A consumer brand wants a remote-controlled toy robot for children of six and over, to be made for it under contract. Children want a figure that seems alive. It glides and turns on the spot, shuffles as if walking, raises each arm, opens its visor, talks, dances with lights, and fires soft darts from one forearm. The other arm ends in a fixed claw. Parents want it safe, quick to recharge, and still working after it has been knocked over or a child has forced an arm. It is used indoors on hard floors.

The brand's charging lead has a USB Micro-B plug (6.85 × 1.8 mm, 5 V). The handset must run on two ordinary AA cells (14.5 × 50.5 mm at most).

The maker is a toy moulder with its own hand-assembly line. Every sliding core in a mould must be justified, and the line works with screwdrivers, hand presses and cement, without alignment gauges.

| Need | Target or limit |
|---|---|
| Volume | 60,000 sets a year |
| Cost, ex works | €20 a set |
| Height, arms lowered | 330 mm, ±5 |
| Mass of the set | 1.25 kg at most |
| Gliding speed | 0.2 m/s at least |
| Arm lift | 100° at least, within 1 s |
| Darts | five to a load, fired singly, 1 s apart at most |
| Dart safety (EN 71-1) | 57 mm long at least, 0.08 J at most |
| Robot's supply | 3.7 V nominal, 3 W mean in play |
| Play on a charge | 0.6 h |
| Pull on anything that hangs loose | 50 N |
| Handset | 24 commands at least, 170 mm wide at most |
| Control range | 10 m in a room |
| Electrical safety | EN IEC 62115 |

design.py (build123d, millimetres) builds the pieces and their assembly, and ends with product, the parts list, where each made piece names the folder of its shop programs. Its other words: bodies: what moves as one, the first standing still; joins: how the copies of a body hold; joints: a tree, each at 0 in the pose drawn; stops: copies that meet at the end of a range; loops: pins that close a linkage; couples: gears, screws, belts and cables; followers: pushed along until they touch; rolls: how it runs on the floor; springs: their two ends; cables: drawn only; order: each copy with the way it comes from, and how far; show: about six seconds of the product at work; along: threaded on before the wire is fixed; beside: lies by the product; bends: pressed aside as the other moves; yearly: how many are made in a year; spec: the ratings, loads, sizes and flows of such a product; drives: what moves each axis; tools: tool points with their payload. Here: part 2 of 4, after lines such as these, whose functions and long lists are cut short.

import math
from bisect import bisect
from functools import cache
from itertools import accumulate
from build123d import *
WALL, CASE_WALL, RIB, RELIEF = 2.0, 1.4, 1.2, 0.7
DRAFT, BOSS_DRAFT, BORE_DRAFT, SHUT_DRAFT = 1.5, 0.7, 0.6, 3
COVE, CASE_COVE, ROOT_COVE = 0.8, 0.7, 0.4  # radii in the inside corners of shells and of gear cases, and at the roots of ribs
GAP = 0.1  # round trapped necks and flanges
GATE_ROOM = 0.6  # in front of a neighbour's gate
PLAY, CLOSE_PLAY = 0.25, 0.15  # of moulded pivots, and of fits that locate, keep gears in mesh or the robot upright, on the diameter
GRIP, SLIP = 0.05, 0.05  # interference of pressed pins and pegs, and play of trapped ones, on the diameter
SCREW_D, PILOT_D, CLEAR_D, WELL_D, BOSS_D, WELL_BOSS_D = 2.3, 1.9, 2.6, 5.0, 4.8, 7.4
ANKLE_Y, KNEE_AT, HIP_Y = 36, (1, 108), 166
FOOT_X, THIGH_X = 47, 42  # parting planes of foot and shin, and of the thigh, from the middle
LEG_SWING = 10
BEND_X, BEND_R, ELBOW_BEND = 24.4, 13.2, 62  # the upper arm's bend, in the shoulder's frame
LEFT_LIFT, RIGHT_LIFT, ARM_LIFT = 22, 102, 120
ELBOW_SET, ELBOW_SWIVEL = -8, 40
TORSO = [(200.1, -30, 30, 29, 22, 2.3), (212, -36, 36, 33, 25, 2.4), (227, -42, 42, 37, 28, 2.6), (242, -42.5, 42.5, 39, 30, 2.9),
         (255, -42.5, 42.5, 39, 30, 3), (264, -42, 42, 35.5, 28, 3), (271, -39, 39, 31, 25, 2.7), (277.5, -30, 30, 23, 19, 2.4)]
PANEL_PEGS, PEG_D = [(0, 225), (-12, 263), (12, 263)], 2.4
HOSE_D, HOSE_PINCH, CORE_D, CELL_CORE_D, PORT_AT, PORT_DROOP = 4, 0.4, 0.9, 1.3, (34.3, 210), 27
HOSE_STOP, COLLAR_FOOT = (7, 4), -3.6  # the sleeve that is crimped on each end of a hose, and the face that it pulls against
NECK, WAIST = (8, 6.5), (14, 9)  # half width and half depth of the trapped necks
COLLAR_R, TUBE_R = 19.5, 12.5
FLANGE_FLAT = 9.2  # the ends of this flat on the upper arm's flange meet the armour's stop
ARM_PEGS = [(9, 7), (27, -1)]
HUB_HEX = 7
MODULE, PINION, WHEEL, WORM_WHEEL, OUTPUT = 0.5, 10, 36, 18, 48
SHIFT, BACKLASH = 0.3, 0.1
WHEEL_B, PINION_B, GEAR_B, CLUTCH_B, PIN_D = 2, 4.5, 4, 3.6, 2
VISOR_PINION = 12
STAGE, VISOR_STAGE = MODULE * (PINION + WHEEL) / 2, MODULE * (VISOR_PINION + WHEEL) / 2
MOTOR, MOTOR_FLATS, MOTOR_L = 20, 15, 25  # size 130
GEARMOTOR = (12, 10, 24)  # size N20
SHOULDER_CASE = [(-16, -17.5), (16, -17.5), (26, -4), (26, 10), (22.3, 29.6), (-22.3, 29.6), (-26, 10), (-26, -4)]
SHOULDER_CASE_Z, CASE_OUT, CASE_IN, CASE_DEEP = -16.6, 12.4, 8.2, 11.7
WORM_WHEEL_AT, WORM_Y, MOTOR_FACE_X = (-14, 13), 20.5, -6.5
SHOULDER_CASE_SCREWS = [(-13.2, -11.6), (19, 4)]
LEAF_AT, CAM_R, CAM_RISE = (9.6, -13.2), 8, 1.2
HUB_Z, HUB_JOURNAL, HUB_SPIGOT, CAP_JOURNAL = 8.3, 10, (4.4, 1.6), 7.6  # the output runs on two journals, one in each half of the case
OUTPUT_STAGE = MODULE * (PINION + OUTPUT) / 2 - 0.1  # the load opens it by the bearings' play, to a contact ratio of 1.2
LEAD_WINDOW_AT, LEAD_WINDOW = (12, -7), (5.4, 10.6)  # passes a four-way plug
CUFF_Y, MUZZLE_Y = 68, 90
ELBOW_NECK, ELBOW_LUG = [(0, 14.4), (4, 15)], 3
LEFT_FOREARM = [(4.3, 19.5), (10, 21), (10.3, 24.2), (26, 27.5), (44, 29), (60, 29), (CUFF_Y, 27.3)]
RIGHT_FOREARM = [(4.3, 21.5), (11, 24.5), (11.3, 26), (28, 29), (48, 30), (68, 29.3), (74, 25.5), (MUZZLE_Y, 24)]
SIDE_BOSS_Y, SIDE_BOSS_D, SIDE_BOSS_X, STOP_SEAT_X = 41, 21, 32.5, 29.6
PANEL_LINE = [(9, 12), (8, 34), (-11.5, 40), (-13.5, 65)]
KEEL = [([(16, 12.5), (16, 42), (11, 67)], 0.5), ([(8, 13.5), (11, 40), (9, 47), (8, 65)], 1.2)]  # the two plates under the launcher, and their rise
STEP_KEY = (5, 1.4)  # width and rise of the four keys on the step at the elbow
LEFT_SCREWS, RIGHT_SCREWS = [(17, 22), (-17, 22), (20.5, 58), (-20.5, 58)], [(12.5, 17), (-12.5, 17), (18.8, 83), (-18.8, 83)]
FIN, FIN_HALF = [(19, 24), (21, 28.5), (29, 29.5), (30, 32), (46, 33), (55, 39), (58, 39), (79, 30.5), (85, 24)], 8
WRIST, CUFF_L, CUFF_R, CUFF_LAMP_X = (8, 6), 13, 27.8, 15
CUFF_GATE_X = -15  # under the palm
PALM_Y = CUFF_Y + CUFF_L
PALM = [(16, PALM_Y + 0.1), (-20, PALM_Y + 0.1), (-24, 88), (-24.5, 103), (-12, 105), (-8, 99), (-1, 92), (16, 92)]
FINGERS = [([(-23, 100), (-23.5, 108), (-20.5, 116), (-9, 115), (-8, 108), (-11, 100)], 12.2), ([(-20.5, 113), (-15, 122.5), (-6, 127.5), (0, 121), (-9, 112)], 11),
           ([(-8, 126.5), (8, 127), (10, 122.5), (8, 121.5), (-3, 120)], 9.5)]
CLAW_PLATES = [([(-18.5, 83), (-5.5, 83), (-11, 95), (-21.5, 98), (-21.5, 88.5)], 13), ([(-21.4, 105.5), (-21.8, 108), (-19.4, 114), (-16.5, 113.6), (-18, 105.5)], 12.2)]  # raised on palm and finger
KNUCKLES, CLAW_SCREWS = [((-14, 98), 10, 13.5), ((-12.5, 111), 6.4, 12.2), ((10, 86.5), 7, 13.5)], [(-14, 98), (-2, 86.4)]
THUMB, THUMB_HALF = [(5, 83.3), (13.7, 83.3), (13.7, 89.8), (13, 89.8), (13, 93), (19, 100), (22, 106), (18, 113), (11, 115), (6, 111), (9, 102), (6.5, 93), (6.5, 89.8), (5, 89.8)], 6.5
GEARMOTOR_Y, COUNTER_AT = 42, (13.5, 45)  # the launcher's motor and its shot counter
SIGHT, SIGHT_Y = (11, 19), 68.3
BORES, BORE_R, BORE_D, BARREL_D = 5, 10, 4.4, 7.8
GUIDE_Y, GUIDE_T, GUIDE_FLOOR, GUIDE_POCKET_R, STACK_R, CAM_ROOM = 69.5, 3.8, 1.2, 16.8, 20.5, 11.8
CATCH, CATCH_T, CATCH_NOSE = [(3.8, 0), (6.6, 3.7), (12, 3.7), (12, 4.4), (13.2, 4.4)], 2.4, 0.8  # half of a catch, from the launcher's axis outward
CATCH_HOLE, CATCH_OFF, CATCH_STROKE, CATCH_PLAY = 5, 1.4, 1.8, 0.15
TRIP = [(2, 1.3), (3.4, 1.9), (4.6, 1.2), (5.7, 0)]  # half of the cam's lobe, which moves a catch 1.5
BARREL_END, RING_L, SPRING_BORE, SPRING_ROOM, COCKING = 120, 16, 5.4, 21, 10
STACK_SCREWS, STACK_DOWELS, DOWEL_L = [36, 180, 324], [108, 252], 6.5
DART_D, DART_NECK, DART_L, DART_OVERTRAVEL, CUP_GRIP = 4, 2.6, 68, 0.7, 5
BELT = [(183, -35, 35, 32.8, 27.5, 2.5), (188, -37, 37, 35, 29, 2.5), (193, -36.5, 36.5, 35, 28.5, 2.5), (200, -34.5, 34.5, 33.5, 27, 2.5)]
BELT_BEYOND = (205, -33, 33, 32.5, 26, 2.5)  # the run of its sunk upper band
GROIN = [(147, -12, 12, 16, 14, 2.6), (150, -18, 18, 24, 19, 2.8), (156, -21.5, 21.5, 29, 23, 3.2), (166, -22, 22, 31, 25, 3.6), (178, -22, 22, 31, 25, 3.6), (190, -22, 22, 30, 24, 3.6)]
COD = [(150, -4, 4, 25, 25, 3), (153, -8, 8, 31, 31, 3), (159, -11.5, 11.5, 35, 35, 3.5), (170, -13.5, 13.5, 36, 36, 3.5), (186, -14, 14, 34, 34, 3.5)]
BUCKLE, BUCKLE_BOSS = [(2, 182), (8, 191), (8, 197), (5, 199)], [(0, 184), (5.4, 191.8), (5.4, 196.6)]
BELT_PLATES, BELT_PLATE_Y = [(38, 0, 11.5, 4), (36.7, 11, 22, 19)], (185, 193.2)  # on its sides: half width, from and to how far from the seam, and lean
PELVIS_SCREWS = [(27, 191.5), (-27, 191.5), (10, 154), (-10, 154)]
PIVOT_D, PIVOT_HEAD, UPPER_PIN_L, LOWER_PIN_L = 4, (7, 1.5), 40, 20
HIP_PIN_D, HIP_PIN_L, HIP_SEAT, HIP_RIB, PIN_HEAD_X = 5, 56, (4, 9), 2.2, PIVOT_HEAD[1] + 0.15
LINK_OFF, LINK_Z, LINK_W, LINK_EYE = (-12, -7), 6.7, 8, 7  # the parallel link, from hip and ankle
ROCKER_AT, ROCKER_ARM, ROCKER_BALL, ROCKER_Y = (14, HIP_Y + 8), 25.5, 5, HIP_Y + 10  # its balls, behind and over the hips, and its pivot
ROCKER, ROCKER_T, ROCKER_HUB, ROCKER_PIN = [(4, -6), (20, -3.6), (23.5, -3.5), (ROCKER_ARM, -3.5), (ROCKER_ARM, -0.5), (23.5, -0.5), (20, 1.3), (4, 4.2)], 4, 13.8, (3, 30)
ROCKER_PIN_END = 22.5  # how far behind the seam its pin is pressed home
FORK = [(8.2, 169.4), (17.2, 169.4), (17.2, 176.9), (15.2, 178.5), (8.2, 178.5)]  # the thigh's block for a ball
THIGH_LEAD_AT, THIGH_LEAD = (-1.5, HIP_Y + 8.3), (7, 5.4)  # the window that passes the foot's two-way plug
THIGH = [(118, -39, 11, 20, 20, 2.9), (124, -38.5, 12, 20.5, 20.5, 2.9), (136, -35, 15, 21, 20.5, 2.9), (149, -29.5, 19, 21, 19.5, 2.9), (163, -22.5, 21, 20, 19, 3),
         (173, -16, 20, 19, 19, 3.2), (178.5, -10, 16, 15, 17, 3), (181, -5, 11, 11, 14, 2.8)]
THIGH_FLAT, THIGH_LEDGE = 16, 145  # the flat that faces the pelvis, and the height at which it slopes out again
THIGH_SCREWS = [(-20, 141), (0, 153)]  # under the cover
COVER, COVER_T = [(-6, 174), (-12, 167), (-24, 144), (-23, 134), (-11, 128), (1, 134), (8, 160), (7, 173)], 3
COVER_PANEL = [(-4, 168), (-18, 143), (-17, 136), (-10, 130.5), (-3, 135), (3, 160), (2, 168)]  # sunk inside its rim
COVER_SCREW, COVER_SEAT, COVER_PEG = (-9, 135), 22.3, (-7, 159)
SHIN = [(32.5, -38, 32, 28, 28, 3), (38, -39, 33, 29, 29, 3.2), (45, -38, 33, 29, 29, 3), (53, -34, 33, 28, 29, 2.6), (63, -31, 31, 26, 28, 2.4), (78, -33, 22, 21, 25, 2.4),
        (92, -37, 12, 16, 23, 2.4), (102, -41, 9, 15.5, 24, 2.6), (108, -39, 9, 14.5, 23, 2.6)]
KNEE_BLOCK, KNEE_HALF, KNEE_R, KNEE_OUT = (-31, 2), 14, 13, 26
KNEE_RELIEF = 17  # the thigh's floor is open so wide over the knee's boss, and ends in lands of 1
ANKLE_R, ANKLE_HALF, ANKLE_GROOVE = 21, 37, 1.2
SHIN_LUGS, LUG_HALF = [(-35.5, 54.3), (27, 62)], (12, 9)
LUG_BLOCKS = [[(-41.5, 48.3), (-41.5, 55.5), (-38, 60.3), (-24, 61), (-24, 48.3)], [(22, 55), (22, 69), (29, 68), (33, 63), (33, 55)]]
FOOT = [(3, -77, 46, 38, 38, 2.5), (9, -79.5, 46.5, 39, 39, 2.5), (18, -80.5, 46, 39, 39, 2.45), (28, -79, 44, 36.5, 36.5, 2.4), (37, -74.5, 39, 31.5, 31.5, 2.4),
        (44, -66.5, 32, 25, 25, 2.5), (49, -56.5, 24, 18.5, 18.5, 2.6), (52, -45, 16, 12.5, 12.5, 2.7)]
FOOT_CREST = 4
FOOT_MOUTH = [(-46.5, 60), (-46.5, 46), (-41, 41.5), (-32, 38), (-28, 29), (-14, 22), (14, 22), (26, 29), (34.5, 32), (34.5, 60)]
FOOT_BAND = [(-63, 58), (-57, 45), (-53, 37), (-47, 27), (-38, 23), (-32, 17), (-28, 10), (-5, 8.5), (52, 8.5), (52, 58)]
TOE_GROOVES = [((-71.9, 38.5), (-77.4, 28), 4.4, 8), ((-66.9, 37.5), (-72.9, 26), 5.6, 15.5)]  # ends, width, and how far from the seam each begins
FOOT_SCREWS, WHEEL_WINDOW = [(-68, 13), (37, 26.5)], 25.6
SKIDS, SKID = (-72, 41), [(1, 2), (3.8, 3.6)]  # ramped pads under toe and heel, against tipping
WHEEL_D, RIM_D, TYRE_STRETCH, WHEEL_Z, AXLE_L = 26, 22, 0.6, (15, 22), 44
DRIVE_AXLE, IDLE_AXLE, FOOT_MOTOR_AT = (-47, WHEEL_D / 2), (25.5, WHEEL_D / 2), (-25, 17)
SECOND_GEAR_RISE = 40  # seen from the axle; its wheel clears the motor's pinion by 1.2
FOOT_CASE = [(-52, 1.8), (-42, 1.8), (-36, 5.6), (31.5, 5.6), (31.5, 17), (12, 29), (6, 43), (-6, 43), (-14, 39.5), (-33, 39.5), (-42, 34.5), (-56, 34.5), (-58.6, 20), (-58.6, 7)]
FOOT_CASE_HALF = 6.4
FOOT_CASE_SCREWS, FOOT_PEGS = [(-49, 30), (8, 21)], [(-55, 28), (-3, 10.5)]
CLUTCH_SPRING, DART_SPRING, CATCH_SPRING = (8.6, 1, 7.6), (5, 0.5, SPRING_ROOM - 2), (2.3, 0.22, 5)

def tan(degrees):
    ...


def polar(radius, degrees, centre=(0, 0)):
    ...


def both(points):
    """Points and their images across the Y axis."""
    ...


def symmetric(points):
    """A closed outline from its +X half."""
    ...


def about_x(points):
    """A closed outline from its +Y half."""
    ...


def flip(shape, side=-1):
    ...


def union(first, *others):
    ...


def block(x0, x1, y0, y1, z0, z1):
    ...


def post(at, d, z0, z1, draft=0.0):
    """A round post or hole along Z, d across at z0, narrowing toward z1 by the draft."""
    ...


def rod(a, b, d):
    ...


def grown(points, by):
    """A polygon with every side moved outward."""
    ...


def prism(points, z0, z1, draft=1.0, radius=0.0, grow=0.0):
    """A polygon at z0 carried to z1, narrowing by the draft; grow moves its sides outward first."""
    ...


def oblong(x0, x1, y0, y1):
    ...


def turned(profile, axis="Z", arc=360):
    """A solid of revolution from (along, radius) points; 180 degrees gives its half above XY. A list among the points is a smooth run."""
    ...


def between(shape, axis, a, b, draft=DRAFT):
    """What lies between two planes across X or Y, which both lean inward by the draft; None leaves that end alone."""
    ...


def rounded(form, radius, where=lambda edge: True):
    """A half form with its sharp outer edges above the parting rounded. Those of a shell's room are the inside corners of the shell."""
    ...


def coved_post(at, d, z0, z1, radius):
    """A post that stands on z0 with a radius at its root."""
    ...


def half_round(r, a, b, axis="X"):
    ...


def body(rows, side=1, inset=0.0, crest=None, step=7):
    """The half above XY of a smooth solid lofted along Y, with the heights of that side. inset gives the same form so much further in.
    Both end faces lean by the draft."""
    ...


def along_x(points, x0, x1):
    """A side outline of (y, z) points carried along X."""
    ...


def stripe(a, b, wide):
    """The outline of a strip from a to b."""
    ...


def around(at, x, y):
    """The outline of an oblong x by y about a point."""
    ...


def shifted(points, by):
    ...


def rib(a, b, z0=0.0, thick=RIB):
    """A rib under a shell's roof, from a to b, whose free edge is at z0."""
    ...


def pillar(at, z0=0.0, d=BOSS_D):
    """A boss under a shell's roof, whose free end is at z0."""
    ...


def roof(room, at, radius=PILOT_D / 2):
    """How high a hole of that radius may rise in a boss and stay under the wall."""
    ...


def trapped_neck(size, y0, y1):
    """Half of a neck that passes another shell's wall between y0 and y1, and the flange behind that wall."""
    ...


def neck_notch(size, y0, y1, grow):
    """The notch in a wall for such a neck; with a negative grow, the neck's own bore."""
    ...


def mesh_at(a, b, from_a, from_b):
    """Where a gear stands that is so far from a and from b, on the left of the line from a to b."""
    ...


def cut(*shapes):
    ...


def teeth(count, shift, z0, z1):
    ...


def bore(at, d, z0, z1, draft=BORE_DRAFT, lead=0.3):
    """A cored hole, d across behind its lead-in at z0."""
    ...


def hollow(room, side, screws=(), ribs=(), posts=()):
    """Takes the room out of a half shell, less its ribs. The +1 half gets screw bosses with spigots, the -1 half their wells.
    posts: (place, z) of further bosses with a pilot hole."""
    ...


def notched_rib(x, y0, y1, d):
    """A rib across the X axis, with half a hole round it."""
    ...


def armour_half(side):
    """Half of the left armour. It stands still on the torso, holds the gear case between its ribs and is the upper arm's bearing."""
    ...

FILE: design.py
def make_left_armour_front():
    return armour_half(1)


def make_left_armour_back():
    return armour_half(-1)


def make_right_armour_front():
    return flip(armour_half(1))


def make_right_armour_back():
    return flip(armour_half(-1))


def shoulder_idler_at():
    return mesh_at((0, 0), WORM_WHEEL_AT, OUTPUT_STAGE, STAGE)


def shoulder_case_form(side, inset=0.0):
    """Its top edge is bevelled over the motor's can, to pass under the armour."""
    form = prism(SHOULDER_CASE, 0, (CASE_OUT if side > 0 else CASE_DEEP) - inset, 1, 3, -inset)
    form = form.split(Plane(Vector(0, WORM_Y) + Vector(0, 3, 4) / 5 * (MOTOR / 2 + 0.3 + CASE_WALL - inset), z_dir=(0, 3, 4)), Keep.BOTTOM)
    return form if side > 0 else form.cut(prism(oblong(-30, 30, -22, 10.4 + inset), CASE_IN - inset, 15, -1))


def motor_ribs():
    """The two ribs in whose notches the shoulder motor's bearing bosses lie."""
    front, rear = MOTOR_FACE_X - 0.75, MOTOR_FACE_X + MOTOR_L + 0.75
    return [rib((x, low), (x, 30)).cut(half_round(r + 0.05, x - 2, x + 2).moved(Pos(0, WORM_Y))) for x, low, r in ((front, 15.5, 3), (rear, 13.5, 5))]


def shoulder_case_room(side):
    return rounded(rounded(shoulder_case_form(side, CASE_WALL), CASE_COVE).cut(*motor_ribs()), ROOT_COVE)


def make_shoulder_case():
    pins, thrust = {WORM_WHEEL_AT: 1.7, shoulder_idler_at(): 0}, CLUTCH_B + CLUTCH_SPRING[2] + HUB_SPIGOT[1] + 0.2 - HUB_Z
    with BuildPart() as part:
        add(rounded(shoulder_case_form(-1), CASE_WALL))
        hollow(shoulder_case_room(-1), -1, SHOULDER_CASE_SCREWS, [pillar((0, 0), thrust, CAP_JOURNAL + 3.4), *[pillar(at, z, 4.2) for at, z in pins.items()]])
        add(post(shoulder_idler_at(), 4.2, 0, -1.7, 1))
        bore((0, 0), CAP_JOURNAL + CLOSE_PLAY, thrust, CASE_IN, 0)
        bore(WORM_WHEEL_AT, PIN_D + SLIP, 1.7, 6, 0)
        bore(shoulder_idler_at(), PIN_D + SLIP, -1.7, 6, 0)
        cut(prism(around(LEAD_WINDOW_AT, *LEAD_WINDOW), 5, 10, 0, 1))
    return flip(part.part)


def make_shoulder_case_lid():
    pins = {WORM_WHEEL_AT: 6.2, shoulder_idler_at(): 8.6}
    with BuildPart() as part:
        add(rounded(shoulder_case_form(1), CASE_WALL))
        clips = [rib((LEAF_AT[0] + way * 2.65, -17), (LEAF_AT[0] + way * 2.65, -11.5), 8.8) for way in (1, -1)]
        hollow(shoulder_case_room(1), 1, SHOULDER_CASE_SCREWS, [*clips, pillar((0, 0), 10.5, 13), *[pillar(at, z, 4.2) for at, z in pins.items()]])
        cut(prism(around(LEAF_AT, 4, 5), CASE_OUT - CASE_WALL, 8.8, -BORE_DRAFT, grow=0.02))  # the limit switch's seat
        bore((0, 0), HUB_JOURNAL + CLOSE_PLAY, 10.5, CASE_OUT, 0)
        for at, z in pins.items():
            bore(at, PIN_D + SLIP, z, 10.2, 0)
    return part.part


def clutch_dogs(grow=0.0):
    """Six ridges with flanks of 45 degrees, hanging from z = 0."""
    ridge = along_x([(-0.9 - grow, 0.01), (0.9 + grow, 0.01), (0.3 + grow / 2, -0.6 - grow), (-0.3 - grow / 2, -0.6 - grow)], 4.5 - grow, 7.5 + grow)
    return [ridge.rotate(Axis.Z, 60 * k) for k in range(6)]


def make_shoulder_hub():
    """z = 0 is the clutch face. The two lobes of its flange press the limit switch at the ends of the lift."""
    tail, (spigot, long) = -CLUTCH_B - CLUTCH_SPRING[2], HUB_SPIGOT
    with BuildPart() as part:
        with BuildSketch():
            Circle(CAM_R)
            with PolarLocations(CAM_R + CAM_RISE - 1.6, 2, -ARM_LIFT / 2, 2 * ARM_LIFT):
                Circle(1.6)
        extrude(amount=2)
        add([post((0, 0), HUB_JOURNAL, 2, 4.6), post((0, 0), 6, 0, -4.2), post((0, 0), 6, -4.2, tail, 1), post((0, 0), spigot - CLOSE_PLAY, tail, tail - long), *clutch_dogs()])
        add(prism([polar(HUB_HEX / math.sqrt(3), 30 + 60 * k) for k in range(6)], 4.6, 12.7, BORE_DRAFT))
        bore((0, 0), 4.2, 12.7, 1.5)
        bore((0, 0), PILOT_D, tail - long, -4, lead=0.2)
    return part.part


def make_clutch_cap():
    """Screwed on the hub's spigot, it seats the clutch spring and is the output's inner journal. z = 0 is the spring's seat."""
    (spigot, long), r = HUB_SPIGOT, CAP_JOURNAL / 2
    end = CASE_IN + HUB_Z - CLUTCH_B - CLUTCH_SPRING[2]
    with BuildPart() as part:
        add(turned([(0, 0), (0, r + 1), (long, r + 1), (long, r), (end - 0.3, r), (end, r - 0.3), (end, 0)]))
        bore((0, 0), spigot, 0, long, 0, 0.2)
        cut(post((0, 0), CLEAR_D, long, end), post((0, 0), WELL_D, long + RIB, end))
    return part.part


def make_clutch_gear():
    """A spring of 27 N holds it on the hub's ridges; at 0.25 N m it rides over them."""
    with BuildPart() as part:
        teeth(OUTPUT, -SHIFT, -CLUTCH_B, 0)
        cut(*clutch_dogs(0.03), turned([(-CLUTCH_B, 5.2), (-2, 5.6), (-2, 9.6), (-CLUTCH_B, 10)]))
        bore((0, 0), 6 + CLOSE_PLAY, -CLUTCH_B, 0, 0)
    return part.part


def cluster(count, wide):
    """A wheel with a pinion on top, running on a steel pin."""
    with BuildPart() as part:
        teeth(count, -SHIFT if count == WHEEL else 0, 0, wide)
        teeth(PINION, SHIFT, wide, wide + PINION_B)
        bore((0, 0), PIN_D + CLOSE_PLAY, 0, wide + PINION_B, 0, 0.2)
    return part.part


def make_cluster_gear():
    return cluster(WHEEL, WHEEL_B)


def make_worm_wheel():
    return cluster(WORM_WHEEL, 3)


def make_axle_gear():
    with BuildPart() as part:
        teeth(WHEEL, -SHIFT, 0, GEAR_B)
        cut(turned([(GEAR_B, 2.6), (2, 3), (2, 6.6), (GEAR_B, 7)]))
        bore((0, 0), PIN_D - GRIP, 0, GEAR_B, 0, 0.2)
    return part.part


def make_motor_pinion():
    with BuildPart() as part:
        teeth(PINION, SHIFT, 0, 2.4)
        bore((0, 0), PIN_D - GRIP, 0, 2.4, 0, 0.2)
    return part.part


def d_shaft(z0, z1, grow=0.0):
    """The gear motor's 3 mm shaft with its flat."""
    return post((0, 0), 3 + 2 * grow, z0, z1) & block(-3, 1 + grow, -3, 3, min(z0, z1), max(z0, z1))


def make_visor_pinion():
    with BuildPart() as part:
        teeth(VISOR_PINION, SHIFT, 0, GEAR_B)
        cut(d_shaft(0, GEAR_B, -GRIP / 2))
    return part.part


# ---------------------------------------------------------------- arms

def elbow_frame():
    """Y runs down the forearm; X points toward the body."""
    return Pos(*polar(BEND_R, 90 - ELBOW_BEND, (BEND_X, -BEND_R))) * Rot(0, 0, -ELBOW_BEND - 90)


def upper_arm_form(inset=0.0):
    r, collar = TUBE_R - inset, COLLAR_R - inset
    if inset:
        root = turned([(-4, 0), (-4, collar), (2 - inset * 0.3, collar), (12 - inset, r + 1.5), (12.3 - inset, r), (BEND_X, r), (BEND_X, 0)], "X", 180)
        end = turned([(0, 0), (0, r), (0.6, r - inset * 0.6), (7, r - inset * 0.6), (7, 0)], "Y", 180)
    else:
        flange = turned([(-4, 0), (-4, collar + 2.2), (-1.3, collar + 2.2), (-0.9, collar - 0.5), (-0.9, 0)], "X", 180) & prism(oblong(-6, 1, -25, FLANGE_FLAT), 0, 25, BORE_DRAFT)
        root = union(turned([(-4, 0), (-4, collar), (2, collar), (11.6, r + 1.5), (12, r), (BEND_X, r), (BEND_X, 0)], "X", 180), flange)
        end = turned([(0, 0), (0, r), (1, r), (1.2, 11), (3.7, 11), (3.9, r), (6.6, r), (6.9, 14.8), (9, 14.8), (9, 0)], "Y", 180)
        end = union(between(end, "Y", None, 8.6), prism(oblong(-17.3, -13.5, 6.9, 8.5), 0, ELBOW_LUG, 2))
    disc = Face(Wire([Edge.make_three_point_arc((BEND_X, r, 0), (BEND_X, 0, r), (BEND_X, -r, 0)), Edge.make_line((BEND_X, -r, 0), (BEND_X, r, 0))]))
    bend = Solid.revolve(disc, ELBOW_BEND, Axis((BEND_X, -BEND_R, 0), (0, 0, -1)))
    return union(between(root, "X", inset * 0.8 - 3.3, None), bend, end.moved(elbow_frame()))


def upper_arm_notches():
    corner = HUB_HEX / math.sqrt(3) + 0.03
    return [along_x([polar(corner, 60 * k) for k in range(4)], -5, 5.5), half_round(8.8, 5, 10, "Y").moved(elbow_frame())]


def upper_arm_half(side):
    """The hub's hexagon lies in its end wall and in a rib; pegs locate the halves, which are cemented."""
    with BuildPart() as part:
        add(upper_arm_form())
        hollow(upper_arm_form(WALL), side, ribs=[rib((2.8, -20), (2.8, 20), 0, 1.4), *[pillar(at) for at in ARM_PEGS]])
        cut(*upper_arm_notches())
        for at in ARM_PEGS:
            if side > 0:
                add(turned([(0, 0), (0, PEG_D / 2), (-3.2, PEG_D / 2), (-3.5, PEG_D / 2 - 0.3), (-3.5, 0)]).moved(Pos(*at)))
            else:
                bore(at, PEG_D + SLIP, 0, 4, 0)
    return flip(part.part, side)


def make_upper_arm_pegged():
    return upper_arm_half(1)


def make_upper_arm_socketed():
    return upper_arm_half(-1)


def forearm_form(rows, inset=0.0):
    """A barrel with a step at the elbow and a round boss on each side."""
    (y0, r0), (y1, r1), *rest = rows
    run = [(y + inset * (k == 0), r - inset) for k, (y, r) in enumerate(rest)]
    smooth = [[run[0], *run[1:4]], *run[4:]] if rows == RIGHT_FOREARM else [run]
    neck = [(0, 0), *ELBOW_NECK] if not inset else [(y0 + inset, 0)]
    last = rows[-1][0]
    barrel = turned([*neck, (y0 + inset + 0.4 * bool(inset), r0 - inset), (y1 + inset, r1 - inset), *smooth, (last + 1, run[-1][1] - 0.1), (last + 1, 0)], "Y", 180)
    barrel = between(barrel, "Y", None if inset else 0.3, last - inset)
    r, x = SIDE_BOSS_D / 2 - inset, SIDE_BOSS_X - inset * 1.3
    boss = between(turned([(-x - 1, 0), (-x - 1, r - 2), (-26, r + 0.6), (26, r + 0.6), (x + 1, r - 2), (x + 1, 0)], "X", 180), "X", -x, x)
    return union(barrel, boss.moved(Pos(0, SIDE_BOSS_Y)))


def step_keys(rows):
    """One key on the crown of the step, and half of one at each seam."""
    (y0, r0), (y1, r1), (wide, rise) = rows[0], rows[1], STEP_KEY
    ring = turned([(y0, 0), (y0, r0 + rise), (y1 + 1, r1 + rise), (y1 + 1, 0)], "Y", 180)
    return [ring & prism(oblong(-x, x, y0 + 0.6, y1 + 2), z0, z1, DRAFT) for x, z0, z1 in ((wide / 2, 15, 30), (30, 0, wide / 2))]


def forearm_notches(hose_side):
    """The elbow's bearing, the dished faces of the side bosses, and the hole that pinches the hose."""
    dish = between(turned([(31.4, 0), (31.8, 6), (33.6, 7.5), (33.6, 0)], "X", 180), "X", None, 33.2, SHUT_DRAFT).moved(Pos(0, SIDE_BOSS_Y))
    hose = half_round((HOSE_D - HOSE_PINCH) / 2, *sorted((hose_side * 28, hose_side * 32.4))).moved(Pos(0, SIDE_BOSS_Y))
    return [between(half_round(TUBE_R + PLAY / 2, -2, 7.5, "Y"), "Y", -1, None, SHUT_DRAFT), dish, dish.mirror(Plane.YZ), hose]


def boss_ribs(hose_side):
    """One rib cradles the hose's stop in the side boss, and one shuts it in, notched for the cores."""
    return [notched_rib(hose_side * (STOP_SEAT_X - back), -5.5, 5.5, d).moved(Pos(0, SIDE_BOSS_Y)) for back, d in ((1.8, HOSE_STOP[0] + GAP), (HOSE_STOP[1] + 0.2 + RIB / 2, HOSE_D))]


def elbow_stop(way):
    """The rib that the upper arm's lug meets at the end of the swivel."""
    normal = Vector(-way * math.sin(math.radians(ELBOW_SWIVEL)), 0, math.cos(math.radians(ELBOW_SWIVEL)))
    return prism(oblong(*sorted((way * 9.8, way * 16)), 5.5, 9), 8, 30, -BORE_DRAFT).split(Plane(normal * (ELBOW_LUG + 0.03), z_dir=normal), Keep.TOP)


def left_forearm_notches():
    return [*forearm_notches(-1), neck_notch(WRIST, CUFF_Y - 3, CUFF_Y + 1, GAP), half_round(1.5, CUFF_Y - 3, CUFF_Y + 1, "Y").moved(Pos(CUFF_LAMP_X, 0))]


def left_forearm_half(side):
    with BuildPart() as part:
        add(forearm_form(LEFT_FOREARM))
        add(step_keys(LEFT_FOREARM))
        if side > 0:
            groove = [(x + way * 0.8, y + way * 0.6) for way in (1, -1) for x, y in PANEL_LINE[::way]]
            cut(prism(groove, 15, 32, -0.6).cut(forearm_form(LEFT_FOREARM, RELIEF)))
        hollow(forearm_form(LEFT_FOREARM, WALL), side, LEFT_SCREWS, [elbow_stop(-1), *boss_ribs(-1)])
        cut(*left_forearm_notches())
    return flip(part.part, side)


def make_left_forearm_front():
    return left_forearm_half(1)


def make_left_forearm_back():
    return left_forearm_half(-1)


def make_cuff():
    """Z runs from the forearm toward the claw."""
    with BuildPart() as part:
        add(turned([[(0, CUFF_R - 1.6), (2.5, CUFF_R - 0.5), (6, CUFF_R - 0.3)], (6.5, CUFF_R), (7, CUFF_R - 0.3), [(7, CUFF_R - 0.3), (10.5, CUFF_R - 1.2), (CUFF_L - 0.1, CUFF_R - 4.2)],
                    (CUFF_L - 0.1, 0), (CUFF_L - WALL, 0), (CUFF_L - WALL, CUFF_R - 5), (8.5, CUFF_R - 3.2), (0, CUFF_R - 2.9)]))
        cut(prism(around((0, 0), 2 * (WRIST[0] + WALL), 2 * (WRIST[1] + WALL)), 9, CUFF_L, 0, grow=GAP))
    return part.part


def claw_form(inset=0.0):
    """Palm and wrist; the wrist's shank passes the cuff."""
    shank = prism(oblong(inset - WRIST[0] - WALL, WRIST[0] + WALL - inset, CUFF_Y + GAP + inset, PALM_Y + 3), 0, WRIST[1] + WALL - inset, DRAFT)
    palm = union(prism(PALM, 0, 11.5 - inset, 1, 1.5, -inset), shank)
    return palm if inset else union(palm, prism(PALM, 11.5, 13, 40, 1.5, -11.5 * tan(1)))


def claw_room(inset=WALL):
    spine = [(-16, 101), (-15.5, 113), (-6.5, 123), (5, 124)]
    return union(claw_form(inset), *[prism(stripe(a, b, wide - 2 * inset), 0, high - inset, 1) for a, b, wide, high in zip(spine, spine[1:], (12.5, 8.5), (11.5, 10))])


def claw_notches():
    """The wrist's bore, the thumb's notch, and a pocket over the cuff's gate."""
    return [neck_notch(WRIST, CUFF_Y - 6, CUFF_Y + 3, -WALL), prism(oblong(6.1, 13.4, 89, 93), 0, THUMB_HALF + 0.05, SHUT_DRAFT),
            half_round(2, PALM_Y - 0.5, PALM_Y + GATE_ROOM, "Y").moved(Pos(CUFF_GATE_X, 0))]


def claw_half(side):
    """Three joints of the fingers, each stepped into a middle and an outer finger."""
    with BuildPart() as part:
        add(claw_form())
        add(trapped_neck(WRIST, CUFF_Y + GAP, CUFF_Y - WALL - 0.2))
        for points, high in FINGERS:
            add([prism(points, 0, 3.6, 2, 1), prism(points, 3, high, 3, 1, -0.7)])
        add([prism(points, z, z + 0.5, 20, 0.5) for points, z in CLAW_PLATES])
        for at, d, z in KNUCKLES:
            add(post(at, d, z - 4, z + 0.8, 10))
            if side > 0:
                cut(turned([(z + 1, d * 0.17), (z + 0.2, d * 0.2), (z + 0.2, d * 0.28), (z + 1, d * 0.31)]).moved(Pos(*at)))
        hollow(claw_room(), side, CLAW_SCREWS)
        cut(*claw_notches())
    return flip(part.part, side)


def make_claw_front():
    return claw_half(1)


def make_claw_back():
    return claw_half(-1)


def make_thumb():
    tip = THUMB[5:11]
    with BuildPart() as part:
        add(prism(THUMB, -THUMB_HALF, THUMB_HALF, BORE_DRAFT))
        add(prism(tip, THUMB_HALF, THUMB_HALF + 1.5, 40, grow=-0.3))
        cut(prism(tip, -THUMB_HALF, THUMB_HALF - 0.5, 1, 1, -1.8), prism(stripe((9.6, 85.3), (10.2, 93.5), 3), -THUMB_HALF, THUMB_HALF - WALL, 1), prism(stripe((11, 95), (13, 100), 3.5), -THUMB_HALF, THUMB_HALF - WALL, 1))
    return part.part


# ---------------------------------------------------------------- launcher

def launcher_form(side, inset=0.0):
    form = forearm_form(RIGHT_FOREARM, inset)
    if side < 0:
        return form
    ridge = along_x(grown([(FIN[0][0], 15), *FIN, (FIN[-1][0], 15)], -inset), -12, 12)
    return union(form, ridge & prism(oblong(inset - FIN_HALF - 1.5, FIN_HALF + 1.5 - inset, 0, 100), 10, 45, 4))


def launcher_notches():
    return [*forearm_notches(1), between(half_round(17.5, MUZZLE_Y - 3, MUZZLE_Y + 5, "Y"), "Y", None, MUZZLE_Y + 4, SHUT_DRAFT)]


def sight_window():
    return prism(around((0, SIGHT_Y - 0.6), 7, 11), 28, 45, -SHUT_DRAFT, 1.5)


def launcher_half(side):
    """Ribs hold the launcher's flanges and cradle its gear motor."""
    wide, high, long = GEARMOTOR
    bed = prism(oblong(-wide / 2, wide / 2, GEARMOTOR_Y - long, GEARMOTOR_Y), high / 2, -1, -1, grow=0.05)
    ribs = [r.cut(bed) for r in (*[rib((-9, y), (9, y)) for y in (GEARMOTOR_Y - 18, GEARMOTOR_Y - 5)], rib((0, GEARMOTOR_Y - long - 1.5), (0, GEARMOTOR_Y + 1.2), 2.2))]
    ribs += [rib((-30, y), (30, y)).cut(half_round(STACK_R - 2, y - 2, y + 2, "Y")) for y in (GUIDE_Y - WALL - 0.85, GUIDE_Y + GUIDE_T + WALL + 0.85)]
    on_barrel = lambda p: math.hypot(p.X, p.Z) > STACK_R and (side < 0 or abs(p.X) > FIN_HALF - 1.5)
    room = rounded(rounded(launcher_form(side, WALL), COVE).cut(*ribs), ROOT_COVE, lambda edge: on_barrel(edge @ 0.5))
    ribs = [rib((x, GUIDE_Y - 2.5), (x, GUIDE_Y + GUIDE_T + 2.5), 0, 1.6) for x in (-STACK_R - 0.9, STACK_R + 0.9)]
    ribs += [rib((0, GUIDE_Y - 2.5), (0, GUIDE_Y + GUIDE_T + 2.5), STACK_R - 1.2, 1.8), elbow_stop(1), *boss_ribs(1)]
    ribs += [rib((way * 19, 83), (way * 24, 83), 0, 3) for way in (1, -1)]
    with BuildPart() as part:
        add(launcher_form(side))
        add(step_keys(RIGHT_FOREARM))
        if side < 0:
            for points, rise in KEEL:
                add(forearm_form(RIGHT_FOREARM).moved(Pos(0, 0, rise)) & prism(symmetric(points), 10, 35, 1, 2))
        else:
            add(prism(around((0, 41), 2 * FIN_HALF + 4.4, 10), 24, 33.2, 5, 3))
        add(between(half_round(19.4, MUZZLE_Y - 1.5, MUZZLE_Y + 3, "Y"), "Y", None, MUZZLE_Y + 2.4))
        hollow(room, side, RIGHT_SCREWS, ribs + ([pillar(COUNTER_AT, 8.5, 4)] if side < 0 else []))
        cut(*launcher_notches())
        if side > 0:
            cut(sight_window())
    return flip(part.part, side)


def make_launcher_top():
    return launcher_half(1)


def make_launcher_bottom():
    return launcher_half(-1)


def make_sight_lens():
    """It lies on the fin's slope and carries the launcher's lamp."""
    with BuildPart() as part:
        add(prism(around((0, 0), *SIGHT), 0, 2.2, 20, 3))
        add(prism(around((0, 0), 6.6, 9), 0, -3, 1, 1.5))
        bore((0, 0), 3.05, -3, 1.2, 0)
    return part.part


def bores():
    return [polar(BORE_R, 90 + 360 * k / BORES) for k in range(BORES)]


def stack_screws():
    return [polar(11.6, 90 + a) for a in STACK_SCREWS]


def stack_dowels():
    return [polar(11.6, 90 + a) for a in STACK_DOWELS]


def launcher_flange(z0, z1, draft=0.0):
    """A flange of the launcher, with the notches that the forearm's ribs key into."""
    return post((0, 0), 2 * STACK_R, z0, z1, draft).cut(*[prism(around((0, y), 2.1, 2.6), z0, z1, -draft) for y in (STACK_R, -STACK_R)])


def make_barrels():
    """z = 0 is the face against the catch guide."""
    top = BARREL_END - GUIDE_Y - GUIDE_T
    face = MUZZLE_Y + RING_L - GUIDE_Y - GUIDE_T
    with BuildPart() as part:
        add(launcher_flange(0, WALL))
        add([*[coved_post(at, BARREL_D + 0.5, WALL, top, ROOT_COVE) for at in bores()], coved_post((0, 0), 5.8, WALL, face, COVE)])
        cut(*[post(at, BORE_D, 0, top, -BORE_DRAFT) for at in bores()], *[post(at, CLEAR_D, 0, WALL) for at in stack_screws()])
        for at in stack_dowels():
            bore(at, PEG_D, 0, WALL, 0)
        bore((0, 0), 2.5 + PLAY, 0, 22)
        bore((0, 0), PILOT_D, face, face - 8)
    return part.part

def make_catch_guide():
    """Its floor stops the pushers. Each of its five channels guides a catch, stops the catch's ears both ways, and seats its spring behind a ramp.
    Two dowels locate the barrels, and find the spring block before the pushers are met."""
    (ear, side), (end, wide) = CATCH[2], CATCH[4]
    side, wide, far, seat = side + CATCH_PLAY, wide + CATCH_PLAY, end + CATCH_STROKE, CATCH_SPRING[0] / 2 + CATCH_PLAY
    with BuildPart() as part:
        add(launcher_flange(0, GUIDE_T, 1))
        with BuildSketch(Plane.XY.offset(GUIDE_FLOOR)):
            Circle(7.2)
            with PolarLocations(0, BORES, 90):
                Polygon(*about_x([(4, side), (ear, side), (ear, wide), (far, wide), (far, seat), (end + CATCH_SPRING[2], seat)])[::-1], align=None)
            with PolarLocations(GUIDE_POCKET_R, BORES, 90 + 180 / BORES):
                SlotOverall(7, 3.4, rotation=90)
        extrude(amount=GUIDE_T, mode=Mode.SUBTRACT)
        cut(post((0, 0), CAM_ROOM, 0, GUIDE_FLOOR), *[post(at, BORE_D, 0, GUIDE_FLOOR) for at in bores()], *[post(at, CLEAR_D, 0, GUIDE_T, -1) for at in stack_screws()])
        ramp = along_x([(end + CATCH_SPRING[2], GUIDE_T - 0.6), (end + CATCH_SPRING[2] + 0.6, GUIDE_T), (end + CATCH_SPRING[2], GUIDE_T)], -seat, seat)
        cut(*[ramp.rotate(Axis.Z, 360 * k / BORES) for k in range(BORES)])
        r = (PEG_D - CLOSE_PLAY) / 2
        dowel = turned([(-DOWEL_L, 0), (-DOWEL_L, r - 0.5), (0.5 - DOWEL_L, r - 0.1), (-WALL, r), (GUIDE_T + WALL - 0.3, r), (GUIDE_T + WALL, r - 0.3), (GUIDE_T + WALL, 0)])
        add([dowel.moved(Pos(*at)) for at in stack_dowels()])
    return part.part


def make_catch():
    """Its hole lies inward of the bore. A dart's tail wedges it outward, its spring drops it behind the dart's shoulder, and the cam pushes its nose out to fire.
    The spring sits on its peg, and goes in with it."""
    end, r = CATCH[-1][0], CATCH_SPRING[0] / 2 - CATCH_SPRING[1] - 0.05
    with BuildPart() as part:
        with BuildSketch() as plan:
            Polygon(*about_x(CATCH)[::-1], align=None)
            fillet(plan.vertices().sort_by(Axis.X)[0], CATCH_NOSE)
        extrude(amount=CATCH_T)
        add(turned([(end, 0), (end, r), (end + 1.2, r), (end + 1.5, r - 0.3), (end + 1.5, 0)], "X").moved(Pos(0, 0, CATCH_T / 2)))
        bore((BORE_R - CATCH_OFF, 0), CATCH_HOLE, CATCH_T, 0, 0, 0.2)
    return part.part


def make_spring_block():
    """z = 0 is the face against the catch guide."""
    with BuildPart() as part:
        add(launcher_flange(-WALL, 0))
        add([*[coved_post(at, SPRING_BORE + 2.6, -WALL, -SPRING_ROOM - 1.4, COVE) for at in bores()], *[coved_post(at, BOSS_D, -WALL, -7, COVE) for at in stack_screws()]])
        for at in bores():
            bore(at, SPRING_BORE + 0.4, 0, -SPRING_ROOM, lead=0.4)
        for at in stack_dowels():
            bore(at, PEG_D, 0, -WALL, 0, 0.4)
        for at in stack_screws():
            bore(at, PILOT_D, 0, -7, lead=0.2)
        cut(post((0, 0), CAM_ROOM, 0, -WALL - COVE))
    return part.part


def make_pusher():
    """Its stem guides the spring and ends the cocking stroke."""
    with BuildPart() as part:
        add(turned([(0, 0), (0, 2.6), (-2, 2.65), (-2, 1.8), (COCKING - SPRING_ROOM, 1.5), (COCKING - SPRING_ROOM, 0)]))
    return part.part


def make_launcher_cam():
    """z = 0 is the end toward the motor. Five lobes work the shot counter's switch; the long lobe trips the catches in turn."""
    top = GUIDE_Y + GUIDE_T - GEARMOTOR_Y - 2
    with BuildPart() as part:
        with BuildSketch():
            Circle(5)
            with PolarLocations(4.5, BORES):
                Circle(1.6)
        extrude(amount=2.4)
        add([post((0, 0), 5.9, 2.4, top, BORE_DRAFT), prism(about_x(TRIP), top, 2.4, -BORE_DRAFT, 0.6), post((0, 0), 2.5, top, top + 3)])
        cut(d_shaft(0, 8.6, 0.03), post((0, 0), 2, 8.6, top - 3, BORE_DRAFT))
    return part.part


def make_muzzle_ring():
    with BuildPart() as part:
        add(turned([(0, 19.6), [(0, 21.4), (8, 21), (RING_L - 0.1, 19.2)], (RING_L - 0.1, 15.5), (RING_L - 1.7, 15.5), (RING_L - 1.7, 17.8), (8, 19.3)]))
    return part.part


def make_muzzle_face():
    """Its screw draws the muzzle ring against the forearm."""
    with BuildPart() as part:
        add(turned([(0, 0), (0, 14.3), (-1, 14.3), (-1, 15.3), (0, 15.4), (0, 17.8), (1.8, 17.6), (2.8, 16.4), (2.8, 15), (1.8, 14.6), (1.8, 0)]))
        cut(*[post(at, BARREL_D + 0.2, -2, 3) for at in bores()], post((0, 0), CLEAR_D, -1, 3))
    return part.part


def dart_form(axis):
    """The catch holds the square shoulder of the rear neck; the cup is moulded into the front one."""
    r, neck, shoulder = DART_D / 2, DART_NECK / 2, COCKING + GUIDE_FLOOR - DART_OVERTRAVEL
    tail = [(0, 0), (0, 0.8), (3, r), (shoulder, r), (shoulder, neck), (shoulder + CATCH_T + 1, neck), (shoulder + CATCH_T + 2.5, r)]
    tip = [(DART_L - back, radius) for back, radius in ((4, r), (4, neck), (1.5, neck), (1.5, r), (0.4, r), (0, 1.6), (0, 0))]
    return turned([*tail, *tip], axis)


def make_dart():
    with BuildPart() as part:
        add(dart_form("X"))
    return part.part


def dart_in_cup():
    return dart_form("Z").moved(Pos(0, 0, CUP_GRIP - DART_L))


def make_suction_cup():
    with BuildPart() as part:
        add(turned([(0, 0), (0, 3.1), (5.5, 3.3), (8.4, 5.7), (9, 5.7), (9, 4.9), (7, 2), (6.8, 0)]))
        cut(dart_in_cup())
    return part.part


# ---------------------------------------------------------------- pelvis

LINK_Y = HIP_Y + LINK_OFF[1]


@cache
def pelvis_form(side, inset=0.0):
    return union(body(BELT, side, inset, step=4), body(GROIN, side, inset), *([body(COD, 1, inset)] if side > 0 else []))


def pelvis_notches(side):
    """The waist's bore, the hip pins' bearings, the windows of rocker and leads, and in front the slot of the link pins, with its wide mouth."""
    notches = [neck_notch(WAIST, 196, 207, -WALL), half_round((HIP_PIN_D + CLOSE_PLAY) / 2, -25, 25).moved(Pos(0, HIP_Y))]
    notches += [prism(around((x, ROCKER_AT[1] + 0.9), 9, 10.8), 0, 4 if side > 0 else ROCKER_AT[0] + ROCKER_T / 2 + 0.6, SHUT_DRAFT) for x in (-20, 20)]
    if side > 0:
        r, deep = (PIVOT_D + CLOSE_PLAY) / 2, -LINK_OFF[0]
        slot = shifted(symmetric([(r + 0.95, 0), (r + 0.6, 1.5), (r, deep)]), (LINK_Y, 0))
        notches += [union(rod((-25, LINK_Y, deep), (25, LINK_Y, deep), 2 * r), along_x(slot, -25, 25))]
    return notches


def pelvis_half(side):
    """The heads of the four pivot pins are trapped between its two middle ribs. The back's fingers close the front's slots round the link pins.
    The rocker's pin is pressed into the back, and a boss of the front takes its tip."""
    rib_x, pivot, pin = PIN_HEAD_X + 0.2 + HIP_RIB / 2, (0, ROCKER_Y), ROCKER_PIN[0]
    face = ROCKER_AT[0] + ROCKER_T / 2 + 0.2 if side < 0 else 0
    with BuildPart() as part:
        add(pelvis_form(side))
        cut(prism(oblong(-45, 45, 194, 203), -1, 45, -1).cut(body([*BELT, BELT_BEYOND], side, RELIEF, step=4)))
        for x, z0, z1, lean in BELT_PLATES[:1 + (side > 0)]:
            add(between(prism(oblong(-x, x, 170, 210), z0, z1, lean), "Y", *BELT_PLATE_Y))
        add(trapped_neck(WAIST, BELT[-1][0], TORSO[0][0] + WALL + 0.2))
        if side > 0:
            add(prism(symmetric(BUCKLE), 30, 37.4, 8, 2))
            add(prism(symmetric(BUCKLE_BOSS), 37.4, 38.2, 25, 2))
        ribs = [rib((x, 147), (x, ROCKER_Y - 0.5 if side > 0 else HIP_Y + 3.2), 0, HIP_RIB) for x in (-rib_x, rib_x)]
        ribs += [rib((way * rib_x, HIP_Y), (way * 23, HIP_Y), HIP_PIN_D / 2 + 1) for way in (1, -1)]
        hollow(pelvis_form(side, WALL), side, PELVIS_SCREWS, [*ribs, pillar(pivot, face, pin + 3.4)])
        cut(*pelvis_notches(side))
        if side > 0:
            bore(pivot, pin + SLIP, 0, tip := ROCKER_PIN[1] - ROCKER_PIN_END + 0.5, 0, 0.5)
            cut(post(pivot, pin, tip, 33, BORE_DRAFT))
        else:
            bore(pivot, pin - GRIP, face, ROCKER_PIN_END, 0)
            add([prism(around((way * x, LINK_Y), 1.6, PIVOT_D - 0.2), 0, LINK_OFF[0] + (PIVOT_D + CLOSE_PLAY) / 2, BORE_DRAFT) for x in (rib_x, 20.8) for way in (1, -1)])
    return flip(part.part, side)


def make_pelvis_front():
    return pelvis_half(1)


def make_pelvis_back():
    return pelvis_half(-1)


def make_rocker():
    """Its balls lie in forks of the thighs, so that one leg goes back as the other goes forward, and the trunk stays over the feet.
    Each arm gives 85 N/mm, which is 33 N m/rad at the hips against the 0.8 of the body's weight."""
    with BuildPart() as part:
        add([prism(symmetric(ROCKER), 0, way * ROCKER_T / 2, 3) for way in (1, -1)])
        add(post((0, 0), ROCKER_PIN[0] + 4.4, 0, ROCKER_HUB, 1))
        with Locations(*both([(ROCKER_ARM, ROCKER_AT[1] - ROCKER_Y)])):
            Sphere(ROCKER_BALL / 2)
        bore((0, 0), ROCKER_PIN[0] + CLOSE_PLAY, -ROCKER_T / 2, ROCKER_T, 0)
        cut(post((0, 0), ROCKER_PIN[0] + CLOSE_PLAY, ROCKER_T, ROCKER_HUB, -BORE_DRAFT))
    return part.part


def pin_profile(d, long):
    head, high = PIVOT_HEAD
    return [(-high, 0), (-high, head / 2 - 0.3), (0.3 - high, head / 2), (0, head / 2), (0, d / 2), (long - 0.4, d / 2), (long, d / 2 - 0.3), (long, 0)]


def headed_pin(d, long):
    with BuildPart() as part:
        add(turned(pin_profile(d, long)))
    return part.part


def make_hip_pin():
    return headed_pin(HIP_PIN_D, HIP_PIN_L)


def make_upper_link_pin():
    return headed_pin(PIVOT_D, UPPER_PIN_L)


def make_lower_link_pin():
    return headed_pin(PIVOT_D, LOWER_PIN_L)


def make_leg_link():
    """With the leg it makes a parallelogram, which keeps the sole flat. As a channel it buckles at 400 N, which is 67 N at the toe.
    Its lower eye runs on its pin; the upper one grips its pin's knurl, and so cannot wander off."""
    long, flange = HIP_Y - ANKLE_Y, 1.6
    with BuildPart() as part:
        add(prism(oblong(-LINK_W / 2, LINK_W / 2, 0, long), 0, LINK_EYE, BORE_DRAFT))
        channel = prism(oblong(flange - LINK_W / 2, LINK_W / 2 - flange, LINK_W / 2, long - LINK_W / 2), LINK_EYE, WALL, BORE_DRAFT, 1)
        cut(rounded(channel, COVE, lambda edge: edge.center().Z < WALL + GAP))
        for eye, d in (((0, 0), PIVOT_D + CLOSE_PLAY), ((0, long), PIVOT_D - GRIP)):
            add(post(eye, LINK_W + 0.4, 0, LINK_EYE, BORE_DRAFT))
            bore(eye, d, LINK_EYE, 0, 0, 0.6)
    return part.part


# ---------------------------------------------------------------- legs

@cache
def thigh_form(side, inset=0.0):
    form = body(THIGH, side, inset)
    return form if side > 0 else form.cut(prism(oblong(-45, 30, THIGH_LEDGE, 190), THIGH_FLAT - inset, 24, -45, grow=inset * tan(22.5)))


def thigh_notches(side):
    """The floor's openings: for the shin's neck, and over the knee's boss."""
    back, floor = KNEE_BLOCK[0] + WALL, THIGH[0][0]
    relief = thigh_form(side, WALL + 0.3).moved(Pos(0, -3)) & prism(around((KNEE_AT[0], floor + 2), KNEE_RELIEF, 5), 0, 25, SHUT_DRAFT)
    return [prism(oblong(back - 2 * GAP, KNEE_AT[0], 116, floor + 3), 0, KNEE_HALF - WALL + GAP, SHUT_DRAFT, grow=GAP), relief]


def knee_gap():
    return post(KNEE_AT, 2 * KNEE_R + 0.4, 0, 30, -1)


def rocker_slot():
    """The fork's slot, open toward the back and flared there, so that it slides over its ball as the leg is laid into the pelvis."""
    (x, y), r = ROCKER_AT, ROCKER_BALL / 2 + 0.1
    return prism(shifted(about_x([(-4.2, r), (2.4, r), (3.4, r + 0.5), (8, r + 0.5)]), (x, y)), THIGH_X - ROCKER_ARM - r - 0.4, 25, -BORE_DRAFT)


def thigh_windows(side):
    """Inside: the link pin's hole, whose rim stops the swing, the rocker's slot and the leads' window. Outside: the holes for the cover."""
    if side > 0:
        return [post(COVER_SCREW, PILOT_D - 0.1, 14, 25, -BORE_DRAFT), post(COVER_PEG, PEG_D + 0.05, 15, 25, -BORE_DRAFT)]
    swing = 2 * math.hypot(*LINK_OFF) * math.sin(math.radians(LEG_SWING / 2))
    return [post((LINK_OFF[0], LINK_Y), PIVOT_D + 2 * swing, 13, 25, -BORE_DRAFT), rocker_slot(), prism(around(THIGH_LEAD_AT, *THIGH_LEAD), 12, 25, -SHUT_DRAFT, 1)]


@cache
def thigh_half(side):
    """The inner half (-1) grips the hip pin's knurl, and the outer half steadies its tip; the screws lie under the cover."""
    hip, face = (0, HIP_Y), THIGH_X - 22.3
    room = thigh_form(side, WALL)
    with BuildPart() as part:
        add(thigh_form(side))
        if side < 0:
            add([post(hip, HIP_PIN_D + 5, 12, face, 3), prism(FORK, 4, face - 0.2, BORE_DRAFT, 0.8)])
            hollow(room, 1, THIGH_SCREWS, [pillar(hip, HIP_SEAT[0], HIP_PIN_D + 3.6), prism(FORK, 12, 25, -1, 0.8)])
            bore(hip, HIP_PIN_D + 0.3, face, HIP_SEAT[1])
            cut(post(hip, HIP_PIN_D - GRIP, *HIP_SEAT))
        else:
            hollow(room, -1, THIGH_SCREWS, [pillar(COVER_SCREW, 14), pillar(hip, 9, HIP_PIN_D + 3.6)])
            bore(hip, HIP_PIN_D + PLAY, 9, 16.6)
        cut(*thigh_notches(side), *thigh_windows(side), knee_gap())
    return flip(part.part, side)


def make_left_thigh_outer():
    return thigh_half(1)


def make_left_thigh_inner():
    return thigh_half(-1)


def make_right_thigh_outer():
    return flip(thigh_half(1))


def make_right_thigh_inner():
    return flip(thigh_half(-1))


@cache
def make_left_thigh_cover():
    with BuildPart() as part:
        add(thigh_form(1, -COVER_T) & prism(COVER, 8, 27, 2, 4, 0.8))
        cut(thigh_form(1, -0.05), prism(COVER_PANEL, 18, 27, -5, 2.5).cut(thigh_form(1, RELIEF - COVER_T)))
        add(post(COVER_PEG, PEG_D, (top := roof(thigh_form(1), COVER_PEG, 0)) + 1, top - 2))
        cut(post(COVER_SCREW, WELL_D, COVER_SEAT, 30, -3), post(COVER_SCREW, CLEAR_D, 15, 30))
    return part.part


def make_right_thigh_cover():
    return flip(make_left_thigh_cover())


def knee_high(side):
    """How far the thigh's middle plane lies toward that side of the shin's."""
    return (THIGH_X - FOOT_X) * side


def ankle_boss(inset=0.0):
    r, top = ANKLE_R - inset, ANKLE_HALF - inset * 1.3
    return turned([(0, 0), (0, r + 0.5), [(24, r), (31 - inset / 2, r - 1.6), (top, r - 5.6 + inset * 0.2)], (top, 0)]).moved(Pos(0, ANKLE_Y))


def knee_boss(side, inset=0.0):
    r, top = KNEE_R - inset, KNEE_OUT + knee_high(side) - inset * 1.3
    return turned([(0, 0), (0, r), (top - 5, r - 0.4), (top, r - 3.6), (top, 0)]).moved(Pos(*KNEE_AT))


@cache
def shin_form(side, inset=0.0):
    """Shin, ankle boss, knee boss, knee block and the lugs of its screws."""
    joint = prism(oblong(*KNEE_BLOCK, 103, THIGH[0][0] - GAP), 0, KNEE_HALF + knee_high(side) - inset, DRAFT, 3, -inset)
    lugs = [prism(points, 0, half - inset, 3, 2.5, -inset) for points, half in zip(LUG_BLOCKS, LUG_HALF)]
    return union(body(SHIN, side, inset), ankle_boss(inset), knee_boss(side, inset), joint, *lugs)


def shin_notches(side):
    """The way up through the knee, and the open underside with its notch for the gear case."""
    x0, high = KNEE_BLOCK[0] + 2 * WALL, KNEE_HALF + knee_high(side) - 2 * WALL
    mouth = [(-45, 5), (45, 5), (45, 37.1), (-22, 37.1), (-30, 39.3), (-45, 39.3)]
    return [prism(points, 0, z, SHUT_DRAFT) for points, z in ((oblong(x0, -5, 114, 124), high), (mouth, 24.5), (oblong(-45, -29.7, 30, 46.8), 8))]


@cache
def shin_half(side):
    high, y = KNEE_HALF + knee_high(side), THIGH[0][0] + WALL + 0.2
    ankle, top = (0, ANKLE_Y), KNEE_OUT + knee_high(side)
    with BuildPart() as part:
        add(shin_form(side))
        add([prism(oblong(KNEE_BLOCK[0] + WALL, -3, 116, y + 1), 0, high - WALL, SHUT_DRAFT), prism(oblong(KNEE_BLOCK[0], -1, y, y + WALL), 0, high, DRAFT)])
        cut(turned([(ANKLE_HALF + 1, 0), (ANKLE_HALF + 1, 11), (ANKLE_HALF - 1.2, 10.4), (ANKLE_HALF - 1.2, 8.6), [(ANKLE_HALF - 1.2, 8.6), (ANKLE_HALF - 0.3, 4.5), (ANKLE_HALF, 0)]]).moved(Pos(*ankle)),
            turned([(top + 1, 7.3), (top - 1, 6.8), (top - 1, 4.6), (top + 1, 4.2)]).moved(Pos(*KNEE_AT)))
        cut(*[prism(around((way * 18.2, ANKLE_Y), 6, 1), 27, 40, -1).cut(ankle_boss(0.5)) for way in (1, -1)])
        cut(between(post(ankle, 2 * (ANKLE_R + ANKLE_GROOVE), 15, 35, -1), "Y", ANKLE_Y + 3, None).cut(body(SHIN, side, RELIEF), ankle_boss()))
        hollow(shin_form(side, WALL), side, [KNEE_AT, *SHIN_LUGS])
        cut(*shin_notches(side))
        add(post(ankle, 7.2, FOOT_CASE_HALF + 0.2, ANKLE_HALF - 2, -BOSS_DRAFT))
        bore(ankle, PIVOT_D + PLAY + 0.15, FOOT_CASE_HALF + 0.2, ANKLE_HALF - 2.6)
    return flip(part.part, side)


def make_left_shin_outer():
    return shin_half(1)


def make_left_shin_inner():
    return shin_half(-1)


def make_right_shin_outer():
    return flip(shin_half(1))


def make_right_shin_inner():
    return flip(shin_half(-1))


def trim_ring(inner, outer, seat):
    """A flat ring with a spigot that is cemented into a recess of radius seat."""
    with BuildPart() as part:
        add(turned([(0, outer), (1, outer - 0.4), (1, inner + 0.3), (-0.9, inner), (-0.9, seat - 0.2), (0, seat)]))
    return part.part


def make_ankle_ring():
    return trim_ring(9.3, 15, 10.65)


def make_knee_ring():
    return trim_ring(5.6, 9.2, 7)


# ---------------------------------------------------------------- feet

@cache
def foot_form(inset=0.0):
    return body(FOOT, 1, inset, FOOT_CREST, 6)


def foot_notches():
    """The sole's windows for the wheels."""
    return [prism(around((x, 4), WHEEL_WINDOW, 8), 0, WHEEL_Z[1] + 1, SHUT_DRAFT) for x, _ in (DRIVE_AXLE, IDLE_AXLE)]


def foot_mouth():
    """The opening that the shin stands in."""
    return [prism(FOOT_MOUTH, 0, 45, -0.6), post((0, ANKLE_Y), 2 * ANKLE_R + 1, 10, 45, -0.6)]


@cache
def foot_half(side):
    """Its cup takes the rear of the motor, and keeps it in the gear case's seat."""
    with BuildPart() as part:
        add(foot_form())
        sunk = [prism(FOOT_BAND, -1, 45, -1, 2), *[prism(stripe(a, b, wide), z, 32, -0.6, 1.1) for a, b, wide, z in TOE_GROOVES]]
        cut(Compound(sunk).cut(foot_form(RELIEF)))
        add([prism(shifted(symmetric(SKID), (x, 0)), 0, 4, 2) for x in SKIDS])
        room, rear = foot_form(WALL), FOOT_CASE_HALF + MOTOR_L + 0.2
        cup = pillar(FOOT_MOTOR_AT, rear, 13).cut(post(FOOT_MOTOR_AT, 10.2, rear, rear + 2), post(FOOT_MOTOR_AT, 8, rear, 51, 1))
        hollow(room, side, FOOT_SCREWS, [cup, *[pillar(at, FOOT_CASE_HALF + 0.05, 5.2) for at in FOOT_PEGS]])
        for at in FOOT_PEGS:
            bore(at, 3.1, FOOT_CASE_HALF + 0.05, roof(room, at, 1.5))
        cut(*foot_notches(), *foot_mouth())
    return flip(part.part, side)


def make_left_foot_outer():
    return foot_half(1)


def make_left_foot_inner():
    return foot_half(-1)


def make_right_foot_outer():
    return flip(foot_half(1))


def make_right_foot_inner():
    return flip(foot_half(-1))


def foot_gears():
    """Where the two cluster gears stand: the motor's, and the axle's."""
    second = polar(STAGE, SECOND_GEAR_RISE, DRIVE_AXLE)
    return mesh_at(second, FOOT_MOTOR_AT, STAGE, STAGE), second


def foot_case_form(inset=0.0):
    return prism(FOOT_CASE, 0, FOOT_CASE_HALF - inset, 1, 2, -inset)


def motor_section(z0, z1, grow=0.0, draft=0.0):
    """The can of a size 130 motor, flats across X."""
    return post((0, 0), MOTOR + 2 * grow, z0, z1, draft) & prism(around((0, 0), MOTOR_FLATS, 30), z0, z1, draft, grow=grow)


def motor_collar(z):
    """The outside of the motor's seat, with a radius where it stands on z."""
    collar = union(motor_section(z, z + 6, CASE_WALL, 1), post((0, 0), MOTOR + 6, z, z - GAP))
    return collar.fillet(ROOT_COVE, collar.faces().filter_by(Plane.XY).sort_by(Axis.Z)[1].inner_wires()[0].edges())
